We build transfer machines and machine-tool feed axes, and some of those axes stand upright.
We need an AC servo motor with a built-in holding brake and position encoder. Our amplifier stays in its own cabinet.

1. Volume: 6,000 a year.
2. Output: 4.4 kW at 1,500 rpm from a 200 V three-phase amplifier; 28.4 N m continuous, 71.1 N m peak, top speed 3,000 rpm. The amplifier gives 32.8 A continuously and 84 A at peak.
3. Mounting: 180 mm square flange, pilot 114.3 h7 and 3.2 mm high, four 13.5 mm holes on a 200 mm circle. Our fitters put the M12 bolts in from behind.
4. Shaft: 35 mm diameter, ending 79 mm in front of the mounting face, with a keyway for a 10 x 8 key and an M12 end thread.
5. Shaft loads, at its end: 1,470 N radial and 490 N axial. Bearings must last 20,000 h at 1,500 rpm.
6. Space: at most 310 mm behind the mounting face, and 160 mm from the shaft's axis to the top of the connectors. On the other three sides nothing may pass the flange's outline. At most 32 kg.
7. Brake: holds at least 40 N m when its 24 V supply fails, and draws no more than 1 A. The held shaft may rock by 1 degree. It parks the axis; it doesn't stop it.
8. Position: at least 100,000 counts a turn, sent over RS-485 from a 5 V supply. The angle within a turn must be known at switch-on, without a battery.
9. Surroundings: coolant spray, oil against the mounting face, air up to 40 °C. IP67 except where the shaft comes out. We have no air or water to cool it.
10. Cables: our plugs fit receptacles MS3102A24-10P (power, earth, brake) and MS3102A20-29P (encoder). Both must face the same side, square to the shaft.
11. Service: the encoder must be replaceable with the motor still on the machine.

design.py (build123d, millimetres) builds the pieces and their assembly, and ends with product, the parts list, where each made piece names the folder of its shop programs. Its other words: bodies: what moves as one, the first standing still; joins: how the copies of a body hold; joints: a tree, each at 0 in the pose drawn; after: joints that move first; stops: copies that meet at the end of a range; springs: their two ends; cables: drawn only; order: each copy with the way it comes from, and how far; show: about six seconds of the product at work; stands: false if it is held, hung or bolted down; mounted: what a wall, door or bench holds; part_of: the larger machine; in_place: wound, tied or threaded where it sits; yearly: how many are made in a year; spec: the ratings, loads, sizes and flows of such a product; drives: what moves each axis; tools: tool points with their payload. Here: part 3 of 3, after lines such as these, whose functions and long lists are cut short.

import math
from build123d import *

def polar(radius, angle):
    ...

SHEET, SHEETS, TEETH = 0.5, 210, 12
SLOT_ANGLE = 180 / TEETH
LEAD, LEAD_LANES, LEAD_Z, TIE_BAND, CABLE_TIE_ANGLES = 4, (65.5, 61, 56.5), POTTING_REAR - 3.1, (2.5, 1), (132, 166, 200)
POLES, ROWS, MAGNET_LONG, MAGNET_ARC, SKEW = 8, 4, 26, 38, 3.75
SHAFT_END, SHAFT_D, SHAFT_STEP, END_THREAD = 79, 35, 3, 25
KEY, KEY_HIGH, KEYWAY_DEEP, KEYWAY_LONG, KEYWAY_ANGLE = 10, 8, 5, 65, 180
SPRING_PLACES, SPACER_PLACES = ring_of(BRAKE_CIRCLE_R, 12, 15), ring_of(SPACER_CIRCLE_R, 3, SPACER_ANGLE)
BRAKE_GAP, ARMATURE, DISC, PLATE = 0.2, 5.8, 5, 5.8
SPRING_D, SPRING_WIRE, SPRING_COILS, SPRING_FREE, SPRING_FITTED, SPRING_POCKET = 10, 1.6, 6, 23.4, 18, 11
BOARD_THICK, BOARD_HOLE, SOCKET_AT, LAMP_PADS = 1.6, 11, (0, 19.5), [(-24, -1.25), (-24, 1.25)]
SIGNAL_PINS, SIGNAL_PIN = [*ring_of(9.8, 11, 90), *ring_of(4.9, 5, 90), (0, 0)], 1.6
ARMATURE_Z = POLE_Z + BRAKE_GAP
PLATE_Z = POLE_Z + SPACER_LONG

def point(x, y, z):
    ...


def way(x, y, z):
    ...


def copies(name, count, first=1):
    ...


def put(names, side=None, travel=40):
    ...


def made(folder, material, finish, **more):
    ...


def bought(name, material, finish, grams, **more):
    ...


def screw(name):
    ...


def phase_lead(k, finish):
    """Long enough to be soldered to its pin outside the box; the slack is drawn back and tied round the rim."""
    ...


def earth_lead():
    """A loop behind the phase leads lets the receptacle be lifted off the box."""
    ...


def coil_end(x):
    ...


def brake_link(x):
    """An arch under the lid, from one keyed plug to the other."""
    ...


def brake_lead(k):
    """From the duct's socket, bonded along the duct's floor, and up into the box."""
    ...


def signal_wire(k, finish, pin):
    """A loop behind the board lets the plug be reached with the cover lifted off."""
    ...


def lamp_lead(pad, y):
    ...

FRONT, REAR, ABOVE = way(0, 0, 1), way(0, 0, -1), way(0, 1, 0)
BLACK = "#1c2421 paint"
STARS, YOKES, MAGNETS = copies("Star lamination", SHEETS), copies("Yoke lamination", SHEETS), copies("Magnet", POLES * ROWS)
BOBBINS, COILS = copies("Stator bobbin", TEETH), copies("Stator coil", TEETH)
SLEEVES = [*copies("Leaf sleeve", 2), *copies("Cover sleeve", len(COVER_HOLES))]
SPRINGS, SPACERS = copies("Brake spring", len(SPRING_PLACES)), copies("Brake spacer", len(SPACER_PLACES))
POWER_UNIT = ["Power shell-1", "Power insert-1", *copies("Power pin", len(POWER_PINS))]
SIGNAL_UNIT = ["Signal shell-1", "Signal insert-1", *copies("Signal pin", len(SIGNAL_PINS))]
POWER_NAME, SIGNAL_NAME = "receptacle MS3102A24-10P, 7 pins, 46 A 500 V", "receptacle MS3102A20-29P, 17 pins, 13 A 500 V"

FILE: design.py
LOCKED = [("Retainer screw", 4, "Front flange-1"), ("Brake screw", 3, "Magnet body-1"), ("Plate screw", 3, "Magnet body-1"),
          ("Tail screw", 2, "Frame-1"), ("Base screw", 2, "Rear bracket-1"), ("Leaf screw", 2, "Rear bracket-1"), ("Hub screw", 1, "Shaft-1"),
          ("Foot screw", 2, "Encoder body-1"), ("Board screw", 3, "Encoder body-1"), ("Cover screw", 4, "Rear bracket-1"), ("Signal screw", 4, "Encoder cover-1")]
# Steel shields behind the oil seal, and non-contact rubber seals between brake and encoder; polyurea grease for 150 C in both
FRONT_BEARING_NAME, REAR_BEARING_NAME = "ball bearing 6209-2Z/C3 45x85x19", "ball bearing 6206-2RZ/C3 30x62x16"

product = {
    "name": "AC servo motor 4.4 kW, 180 mm flange, with holding brake",
    "yearly": 6000,
    "pieces": {
        "Front flange": made("front_flange", "aluminium A356", "aluminium"),  # its rim and ring relief are painted black, its machined faces are bright
        "Bearing retainer": made("bearing_retainer", "aluminium A380", "aluminium"),
        "Frame": made("frame", "aluminium 6063-T6", BLACK),
        "Rating label": made("rating_label", "PET", "white plastic"),
        "Order label": made("order_label", "PET", "white plastic"),
        "Serial label": made("serial_label", "PET", "white plastic"),
        "Star lamination": made("star_lamination", "electrical steel M400-50A", "steel"),
        "Yoke lamination": made("yoke_lamination", "electrical steel M400-50A", "steel"),
        "Stator key": made("stator_key", "steel C45", "steel"),
        "Stator bobbin": made("stator_bobbin", "PPS-GF40", "#ddd8c4 plastic"),
        "Lead duct": made("lead_duct", "PPS-GF40", "#ddd8c4 plastic"),
        "Connection board": made("connection_board", "FR4", "green"),
        "Shaft": made("shaft", "steel C45", "steel"),
        "Rotor core": made("rotor_core", "structural steel S355", "steel"),
        "Rear bracket": made("rear_bracket", "aluminium A380", BLACK),
        "Lid": made("lid", "steel DC01", BLACK),
        "Lid gasket": made("lid_gasket", "rubber NBR", "black rubber"),
        "Magnet body": made("magnet_body", "mild steel S235", "zinc steel"),
        "Brake bobbin": made("brake_bobbin", "PBT-GF30 V0", "black plastic"),
        "Brake spring": made("brake_spring", "spring steel", "steel"),
        "Brake armature": made("brake_armature", "mild steel S235", "blackened steel"),
        "Brake plate": made("brake_plate", "mild steel S235", "blackened steel"),
        "Brake spacer": made("brake_spacer", "free-cutting steel 11SMnPb30", "blackened steel"),
        "Friction disc": made("friction_disc", "bakelite", "#5a4632 plastic"),  # phenolic-bonded holding-brake lining, static friction 0.40 at least
        "Brake hub": made("brake_hub", "sintered steel", "blackened steel"),
        "Encoder base": made("encoder_base", "PBT-GF30 V0", "black plastic"),
        "Cover gasket": made("cover_gasket", "rubber NBR", "black rubber"),
        "Encoder cover": made("encoder_cover", "aluminium A380", BLACK),
        "Leaf spring": made("leaf_spring", "stainless spring steel 301", "stainless steel"),
        "Bearing shim": made("bearing_shim", "stainless steel 304", "stainless steel"),
        "Encoder body": made("encoder_body", "aluminium A380", "aluminium"),
        "Encoder hub": made("encoder_hub", "brass C360", "brass"),
        "Disc ring": made("disc_ring", "brass C260", "brass"),
        "Encoder board": made("encoder_board", "FR4", "green"),
        "Connector box": made("connector_box", "aluminium A380", BLACK),
        "Box gasket": made("box_gasket", "rubber NBR", "black rubber"),
        "Power gasket": made("power_gasket", "rubber NBR", "black rubber"),
        "Signal gasket": made("signal_gasket", "rubber NBR", "black rubber"),
        "Stator coil": bought("enamelled copper wire 1.4 mm, class H, 55 turns of a 200 V stator coil", "copper", "copper", 208),
        "Brake coil": bought("enamelled copper wire 0.48 mm, 960 turns of a brake coil 24 V 18.5 W", "copper", "copper", 526),
        "Stator potting": bought("filled epoxy potting resin, class F", "epoxy resin", "#d9d4c5 plastic", 550),
        "Cable tie": bought("cable tie 2.5 x 100, heat-stabilised", "PA6", "white plastic", 0.2, flexible=True),
        "Brake potting": bought("epoxy potting resin, class F", "epoxy resin", "black plastic", 12),
        "Magnet": bought("NdFeB arc magnet N38UH, nickel plated, R44 x R48 x 26", "neodymium magnet", "nickel", 22.3),  # magnetised on the rotor, north and south in turn
        "Rotor wrap": bought("resin-bonded glass banding tape", "glass fibre", "#a89868 plastic", 23),
        "Balance weight": bought("epoxy balancing putty", "epoxy resin", "#c8501e plastic", 0.3),
        "Front bearing outer": bought(FRONT_BEARING_NAME, "bearing steel", "steel", 295),
        "Front bearing inner": bought(FRONT_BEARING_NAME, "bearing steel", "steel", 125),
        "Rear bearing outer": bought(REAR_BEARING_NAME, "bearing steel", "steel", 140),
        "Rear bearing inner": bought(REAR_BEARING_NAME, "bearing steel", "steel", 60),
        "Encoder bearing outer": {"bought": "BEARING 6801"},
        "Encoder bearing inner": {"bought": "BEARING 6801"},
        "Oil seal": bought("radial shaft seal DIN 3760 AS 45x62x7", "rubber NBR", "#3a3f3d rubber", 17),
        "Wave spring": bought("wave spring washer for a 62 mm bearing, 51.6 x 61.2 x 0.6, 170 N", "spring steel", "blackened steel", 4, flexible=True),
        "Front circlip": bought("circlip DIN 471 45x1.75", "spring steel", "blackened steel", 7.5, flexible=True),
        "Hub circlip": bought("circlip DIN 471 35x1.5", "spring steel", "blackened steel", 4, flexible=True),
        "Hub key": bought("parallel key DIN 6885 A 10x8x22", "steel C45", "steel", 12.5),
        "Lock washer": bought("spring lock washer DIN 7980 M10", "spring steel", "blackened steel", 2.3),
        "Seal washer": bought("bonded seal washer M6, 6.7 x 11 x 1, steel with a nitrile lip", "steel", "zinc steel", 0.4),
        "Earth washer": bought("serrated lock washer DIN 6798 A 4.3", "spring steel", "zinc steel", 0.15),
        "Small washer": bought("serrated lock washer DIN 6798 A 3.2", "spring steel", "blackened steel", 0.06),
        "Leaf sleeve": bought("brass spacer sleeve 3.2 x 7 x 6", "brass", "brass", 1.5),
        "Cover sleeve": bought("brass spacer sleeve 4.3 x 7 x 4", "brass", "brass", 0.8),
        "Register O-ring": bought("O-ring 153 x 2, NBR 70, stretched in its groove", "rubber NBR", "black rubber", 1.9),
        "Retainer O-ring": bought("O-ring 81 x 1.5, NBR 70, stretched in its groove", "rubber NBR", "black rubber", 0.6),
        "Bearing O-ring": {"bought": "ORING 62x1.5", "material": "rubber FKM"},
        "Base O-ring": {"bought": "ORING 92.5x1.5"},
        "Dowel": {"bought": "ISO2338 5x12"},
        "Code disc": bought("chrome-on-glass encoder code disc 39 x 10 x 1, nonius tracks of 1024, 1023 and 992 lines", "glass", "chrome", 2.8),
        "Lamp": bought("infrared LED 850 nm 20 mA with a collimating lens, TO-46", "glass", "clear", 0.3),
        "Board socket": bought("JST GH header BM05B-GHS-TBT, 5 poles, 1 A", "PA6", "white plastic", 0.2),
        "Board plug": bought("JST GH plug GHR-05V-S, 5 poles, 1 A", "PA6", "white plastic", 0.2),
        "Brake socket": bought("keyed header, 2 poles at 2 mm, 2 A, for 125 C", "PA6", "white plastic", 0.15),
        "Brake plug": bought("keyed plug, 2 poles at 2 mm, 2 A, for 125 C", "PA6", "white plastic", 0.15),
        "Power shell": bought(POWER_NAME, "aluminium", "#262d28 paint", 30),
        "Power insert": bought(POWER_NAME, "bakelite", "black plastic", 16),
        "Power pin": bought(POWER_NAME, "brass", "silver", 2.9),
        "Signal shell": bought(SIGNAL_NAME, "aluminium", "#3a463e paint", 24),
        "Signal insert": bought(SIGNAL_NAME, "bakelite", "black plastic", 10),
        "Signal pin": bought(SIGNAL_NAME, "brass", "silver", 0.6),
        "Earth lug": bought("earth ring terminal M4, 6 mm2, barrel bent up", "copper", "tin", 1.3),
        "Flange screw": screw("ISO4762 M10x25"),
        "Bracket screw": screw("ISO4762 M10x65"),
        "Retainer screw": screw("ISO4762 M4x12"),
        "Brake screw": screw("ISO4762 M6x20"),
        "Plate screw": screw("ISO10642 M5x25"),
        "Lid screw": screw("ISO4762 M3x10"),
        "Tail screw": screw("ISO7380 M4x10"),
        "Box screw": screw("ISO4762 M4x10"),
        "Earth screw": screw("ISO4762 M4x6"),
        "Power screw": screw("ISO4762 M3x10"),
        "Signal screw": screw("ISO4762 M3x8"),
        "Base screw": screw("ISO4762 M3x8"),
        "Leaf screw": screw("ISO4762 M3x12"),
        "Foot screw": screw("ISO7380 M3x6"),
        "Hub screw": screw("ISO4762 M4x20"),
        "Board screw": screw("ISO4762 M2x6"),
        "Cover screw": screw("ISO4762 M4x14"),
    },
    "bodies": {
        "stator": ["Front flange-1", "Frame-1"],
        "rotor": ["Shaft-1", "Rotor core-1", *MAGNETS, "Rotor wrap-1", *copies("Balance weight", 2), "Front bearing inner-1", "Front circlip-1", "Rear bearing inner-1",
                  "Hub key-1", "Brake hub-1", "Hub circlip-1", "Encoder hub-1", *copies("Encoder bearing inner", 2), "Code disc-1", "Disc ring-1", "Hub screw-1"],
        "armature": ["Brake armature-1"],
        "disc": ["Friction disc-1"],
    },
    "joins": [
        *[[a, b, "glue"] for stack in (STARS, YOKES) for a, b in zip(stack, stack[1:])],  # bonding varnish, baked under pressure
        *[[inner, outer, "press"] for k in (0, -1) for inner, outer in ((STARS[k], YOKES[k]), (YOKES[k], "Frame-1"))],
        ["Stator key-1", "Frame-1", "glue"],  # retaining compound
        *[[coil, bobbin, "linked"] for coil, bobbin in zip(COILS, BOBBINS)],
        *[[coil, "Connection board-1", "solder"] for coil in COILS],
        ["Lead duct-1", "Connection board-1", "glue"], ["Brake socket-2", "Lead duct-1", "glue"],
        *[["Stator potting-1", other, "glue"] for other in ("Frame-1", STARS[0], STARS[-1], YOKES[0], YOKES[-1], *COILS, *BOBBINS, "Lead duct-1")],
        ["Rotor core-1", "Shaft-1", "press"],
        *[[magnet, "Rotor core-1", "glue"] for magnet in MAGNETS],
        *[["Rotor wrap-1", magnet, "glue"] for magnet in MAGNETS],
        *[[weight, "Rotor core-1", "glue"] for weight in copies("Balance weight", 2)],
        ["Front bearing inner-1", "Shaft-1", "press"], ["Rear bearing inner-1", "Shaft-1", "press"],
        ["Front circlip-1", "Shaft-1", "snap"], ["Hub circlip-1", "Shaft-1", "snap"],
        ["Oil seal-1", "Bearing retainer-1", "press"],
        ["Dowel-1", "Frame-1", "press"], ["Dowel-2", "Frame-1", "press"], ["Dowel-3", "Magnet body-1", "press"],
        ["Brake coil-1", "Brake bobbin-1", "linked"], ["Brake potting-1", "Magnet body-1", "glue"], ["Brake potting-1", "Brake bobbin-1", "glue"],
        *[[ring, "Encoder hub-1", "glue"] for ring in copies("Encoder bearing inner", 2)],
        *[[ring, "Encoder body-1", "glue"] for ring in copies("Encoder bearing outer", 2)],
        *[[copy, thread, "glue"] for name, count, thread in LOCKED for copy in copies(name, count)],  # medium thread lock, which a hand key undoes
        ["Code disc-1", "Encoder hub-1", "glue"], ["Disc ring-1", "Code disc-1", "glue"], ["Lamp-1", "Encoder body-1", "glue"],
        ["Board socket-1", "Encoder board-1", "solder"], ["Board plug-1", "Board socket-1", "snap"],
        ["Brake socket-1", "Magnet body-1", "glue"], *[[f"Brake plug-{k}", f"Brake socket-{k}", "snap"] for k in (1, 2)],
        *[[sleeve, "Encoder base-1", "press"] for sleeve in SLEEVES],
        *[[f"{label} label-1", "Frame-1", "glue"] for label in ("Rating", "Order", "Serial")],
    ],
    "joints": [
        {"name": "brake", "type": "slide", "on": "stator", "moves": "armature", "at": point(0, 0, ARMATURE_Z), "axis": REAR, "range": [0, BRAKE_GAP]},
        {"name": "shaft", "type": "hinge", "on": "stator", "moves": "rotor", "at": point(0, 0, 0), "axis": FRONT, "after": {"brake": BRAKE_GAP}},
        {"name": "disc float", "type": "slide", "on": "rotor", "moves": "disc", "at": point(0, 0, PLATE_Z), "axis": REAR, "range": [0, BRAKE_GAP], "after": {"brake": BRAKE_GAP}},
    ],
    "stops": [
        {"joint": "brake", "at": 0, "between": ["Brake armature-1", "Friction disc-1"]},
        {"joint": "brake", "at": BRAKE_GAP, "between": ["Brake armature-1", "Magnet body-1"]},
        {"joint": "disc float", "at": 0, "between": ["Friction disc-1", "Brake plate-1"]},
        {"joint": "disc float", "at": BRAKE_GAP, "between": ["Friction disc-1", "Brake armature-1"]},
    ],
    "springs": [{"copy": name, "from": ["stator", point(*at, ARMATURE_Z - SPRING_FITTED)], "to": ["armature", point(*at, ARMATURE_Z)]} for name, at in zip(SPRINGS, SPRING_PLACES)],

    # Twelve springs of 101 N on two faces at 60.4 mm hold 59 N m at the lining's least friction of 0.40, and 43 N m at 0.29.
    # At 21.6 V and 120 C the coil's 480 ampere-turns pull 2,250 N across the new gap of 0.2 and lift the springs up to 0.38, the limit of wear.
    # With the magnets at 80 C, 55 turns give 29 N m at 32.8 A and 71 N m at 84 A.
    "drives": [{"joint": "shaft", "by": ["Stator coil-1", "Magnet-1"], "rated": 28.4, "peak": 71.1, "speed": 3000 * 6, "brake": True}],
    "tools": [{"on": "Shaft-1", "at": point(0, 0, SHAFT_END), "payload_kg": 150}],
    # Supplies, all from the amplifier's cabinet, which also holds the fuses, the overload trip and the stop circuit:
    #   200 V three-phase, 32.8 A rated, 84 A peak: power pins A, B, C, glass-sleeved 5.5 mm2 leads, connection board, four coils a phase in parallel, in star
    #   earth: power pin D, a sleeved flat braid of 6 mm2, ring terminal on the frame; box and shell seat on bare bosses, with serrated washers under their screws
    #   24 V 0.77 A through the brake relay: power pins E and F, two 0.25 mm2 leads in the duct, a link with two keyed plugs under the lid, brake coil; the brake closes when this fails
    #   5 V 0.15 A, 0 V, the RS-485 pair and the shield: five signal pins, harness, keyed plug, encoder board; two fine wires go on to the lamp
    "cables": [
        phase_lead(0, "red rubber"), phase_lead(1, "white rubber"), phase_lead(2, "blue rubber"),
        earth_lead(), brake_lead(0), brake_lead(1), brake_link(-1), brake_link(1), coil_end(-1), coil_end(1),
        *[signal_wire(k, f"{colour} plastic", SIGNAL_PINS[pin]) for k, (colour, pin) in enumerate((("green", 9), ("white", 10), ("blue", 0), ("black", 1), ("red", 2)))],
        *[lamp_lead(*pad) for pad in LAMP_PADS],
    ],
    "order": [
        put("Frame-1"), put("Dowel-1", FRONT), put("Dowel-2", REAR),
        {"group": "wound stator", "steps": [
            put(STARS[0]), *[put(sheet, FRONT, 5) for sheet in STARS[1:]],
            *[step for k in range(TEETH) for step in (
                {"group": f"tooth {k + 1}", "steps": [put(BOBBINS[k]), {"put": [COILS[k]], "in_place": "wound"}]},
                put(f"@tooth {k + 1}", way(*polar(1, 2 * SLOT_ANGLE * k), 0), 25))],
            {"group": "yoke", "steps": [put(YOKES[0]), *[put(sheet, FRONT, 5) for sheet in YOKES[1:]]]},
            put("@yoke", FRONT, 120), put("Connection board-1", REAR, 10), put("Lead duct-1", REAR, 15), put("Brake socket-2", ABOVE, 10)]},
        # A gauge blade through the key's slot clocks the stack while the frame cools.
        put("@wound stator", FRONT, 175), put("Stator key-1", ABOVE, 20), {"put": ["Stator potting-1"], "in_place": "poured"},
        put("Box gasket-1", ABOVE), put("Connector box-1", ABOVE), put(copies("Earth washer", 5), ABOVE), put(copies("Box screw", 4), ABOVE), put(copies("Tail screw", 2), ABOVE),
        put("Earth lug-1", ABOVE), put("Earth screw-1", ABOVE),
        put("Power gasket-1", ABOVE), put(POWER_UNIT, ABOVE), put(copies("Small washer", 4, 5), ABOVE), put(copies("Power screw", 4), ABOVE),
        {"put": copies("Cable tie", len(CABLE_TIE_ANGLES)), "in_place": "tied"},
        {"group": "rotor", "steps": [
            put("Shaft-1"), put("Rotor core-1", REAR, 210),
            *[put(magnet, way(*polar(1, KEYWAY_ANGLE + 360 * k / POLES + SKEW * (k // POLES)), 0), 20) for k, magnet in enumerate(MAGNETS)],
            {"put": ["Rotor wrap-1"], "in_place": "wound"}, put("Balance weight-1", FRONT, 15), put("Balance weight-2", REAR, 15),
            put("Hub key-1", way(*polar(1, KEYWAY_ANGLE), 0), 15), put("Brake hub-1", REAR, 80), put("Hub circlip-1", REAR, 60),
            put(["Rear bearing inner-1", "Rear bearing outer-1"], REAR, 45),
            {"group": "front end", "steps": [put("Front flange-1"), put("Register O-ring-1", REAR, 20), put(["Front bearing outer-1", "Front bearing inner-1"], FRONT)]},
            put("@front end", FRONT, 120), put("Front circlip-1", FRONT, 95),
            {"group": "retainer", "steps": [put("Bearing retainer-1"), put("Oil seal-1", FRONT, 15), put("Retainer O-ring-1", REAR, 10)]},
            put("@retainer", FRONT, 95), put(copies("Retainer screw", 4), FRONT, 20)]},
        put("@rotor", FRONT, 260), put(copies("Lock washer", 4), FRONT, 20), put(copies("Flange screw", 4), FRONT),
        {"group": "rear end", "steps": [
            put("Rear bracket-1"), put("Register O-ring-2", FRONT, 15), put("Wave spring-1", FRONT, 60), put("Bearing O-ring-1", FRONT, 60),
            {"group": "brake", "steps": [
                put("Magnet body-1"), put("Dowel-3", REAR, 15),
                {"group": "brake winding", "steps": [put("Brake bobbin-1"), {"put": ["Brake coil-1"], "in_place": "wound"}]},
                put("@brake winding", FRONT, 25), put("Brake socket-1", ABOVE, 10), {"put": ["Brake potting-1"], "in_place": "poured"},
                put(SPRINGS, FRONT, 25), put(SPACERS, FRONT, 15),
                put("Brake armature-1", FRONT, 20), put("Friction disc-1", FRONT, 15), put("Brake plate-1", FRONT, 15), put(copies("Plate screw", 3), FRONT, 35)]},
            put("@brake", FRONT, 65), put(copies("Seal washer", 3), REAR, 10), put(copies("Brake screw", 3), REAR, 25)]},
        # The brake is held open with 24 V through its window, so that the disc floats; the shaft is turned slowly until the splines find each other.
        put("@rear end", REAR, 90), put(copies("Lock washer", 4, 5), REAR, 20), put(copies("Bracket screw", 4), REAR, 70),
        put(copies("Brake plug", 2), ABOVE, 25), put("Lid gasket-1", ABOVE), put("Lid-1", ABOVE), put(copies("Small washer", 4), ABOVE), put(copies("Lid screw", 4), ABOVE),
        {"group": "base", "steps": [put("Encoder base-1"), put(SLEEVES, REAR, 10), put("Base O-ring-1", FRONT, 10)]},
        put("@base", REAR), put(copies("Base screw", 2), REAR),
        {"group": "encoder", "steps": [
            put("Encoder body-1"), put("Lamp-1", FRONT, 15),
            put(["Encoder bearing outer-1", "Encoder bearing inner-1"], REAR, 20), put("Bearing shim-1", REAR, 20), put(["Encoder bearing outer-2", "Encoder bearing inner-2"], REAR, 20),
            put("Encoder hub-1", REAR, 25), put("Code disc-1", REAR, 10), put("Disc ring-1", REAR, 10),
            {"group": "board", "steps": [put("Encoder board-1"), put("Board socket-1", REAR, 10)]},
            put("@board", REAR, 10), put(copies("Board screw", 3), REAR, 10), put("Leaf spring-1", FRONT, 10), put(copies("Foot screw", 2), FRONT, 10)]},
        # Direct current holds the rotor on a pole while the hub is turned to the disc's zero and screwed tight.
        put("@encoder", REAR), put(copies("Leaf screw", 2), REAR), put("Board plug-1", REAR, 10), put("Hub screw-1", REAR),
        {"group": "cover", "steps": [put("Encoder cover-1"), put("Signal gasket-1", ABOVE), put(SIGNAL_UNIT, ABOVE), put(copies("Signal screw", 4), ABOVE)]},
        put("Cover gasket-1", REAR), put("@cover", REAR, 50), put(copies("Cover screw", 4), REAR, 60),
        put(["Rating label-1", "Order label-1", "Serial label-1"], ABOVE, 10),
    ],
    "show": [
        {"move": {"brake": BRAKE_GAP}, "seconds": 0.4},
        {"move": {"shaft": -90, "disc float": BRAKE_GAP / 2}, "seconds": 0.8},
        {"move": {"shaft": 90}, "seconds": 1},
        {"move": {"shaft": 1080}, "seconds": 3.4, "steady": True},
        {"move": {"brake": 0, "disc float": 0}, "seconds": 0.4},
    ],
    "stands": False,  # it hangs on its flange
    "mounted": ["Front flange-1"],
    "part_of": "feed axis of a machine tool or transfer machine",
    "spec": {
        "grams": 29000, "size": [180, 356, 232], "volts": 200, "watts": 4400, "ip": 67,
        "mates": [["Front flange-1", "PCD 200"], ["Shaft-1", "M12"]],
        "loads": [{"on": "Shaft-1", "newtons": 1470, "way": way(0, -1, 0), "at": point(0, 0, SHAFT_END)},
                  {"on": "Shaft-1", "newtons": 490, "way": REAR, "at": point(0, 0, SHAFT_END)},
                  {"joint": "shaft", "newton_metres": 71.1}],
    },
}
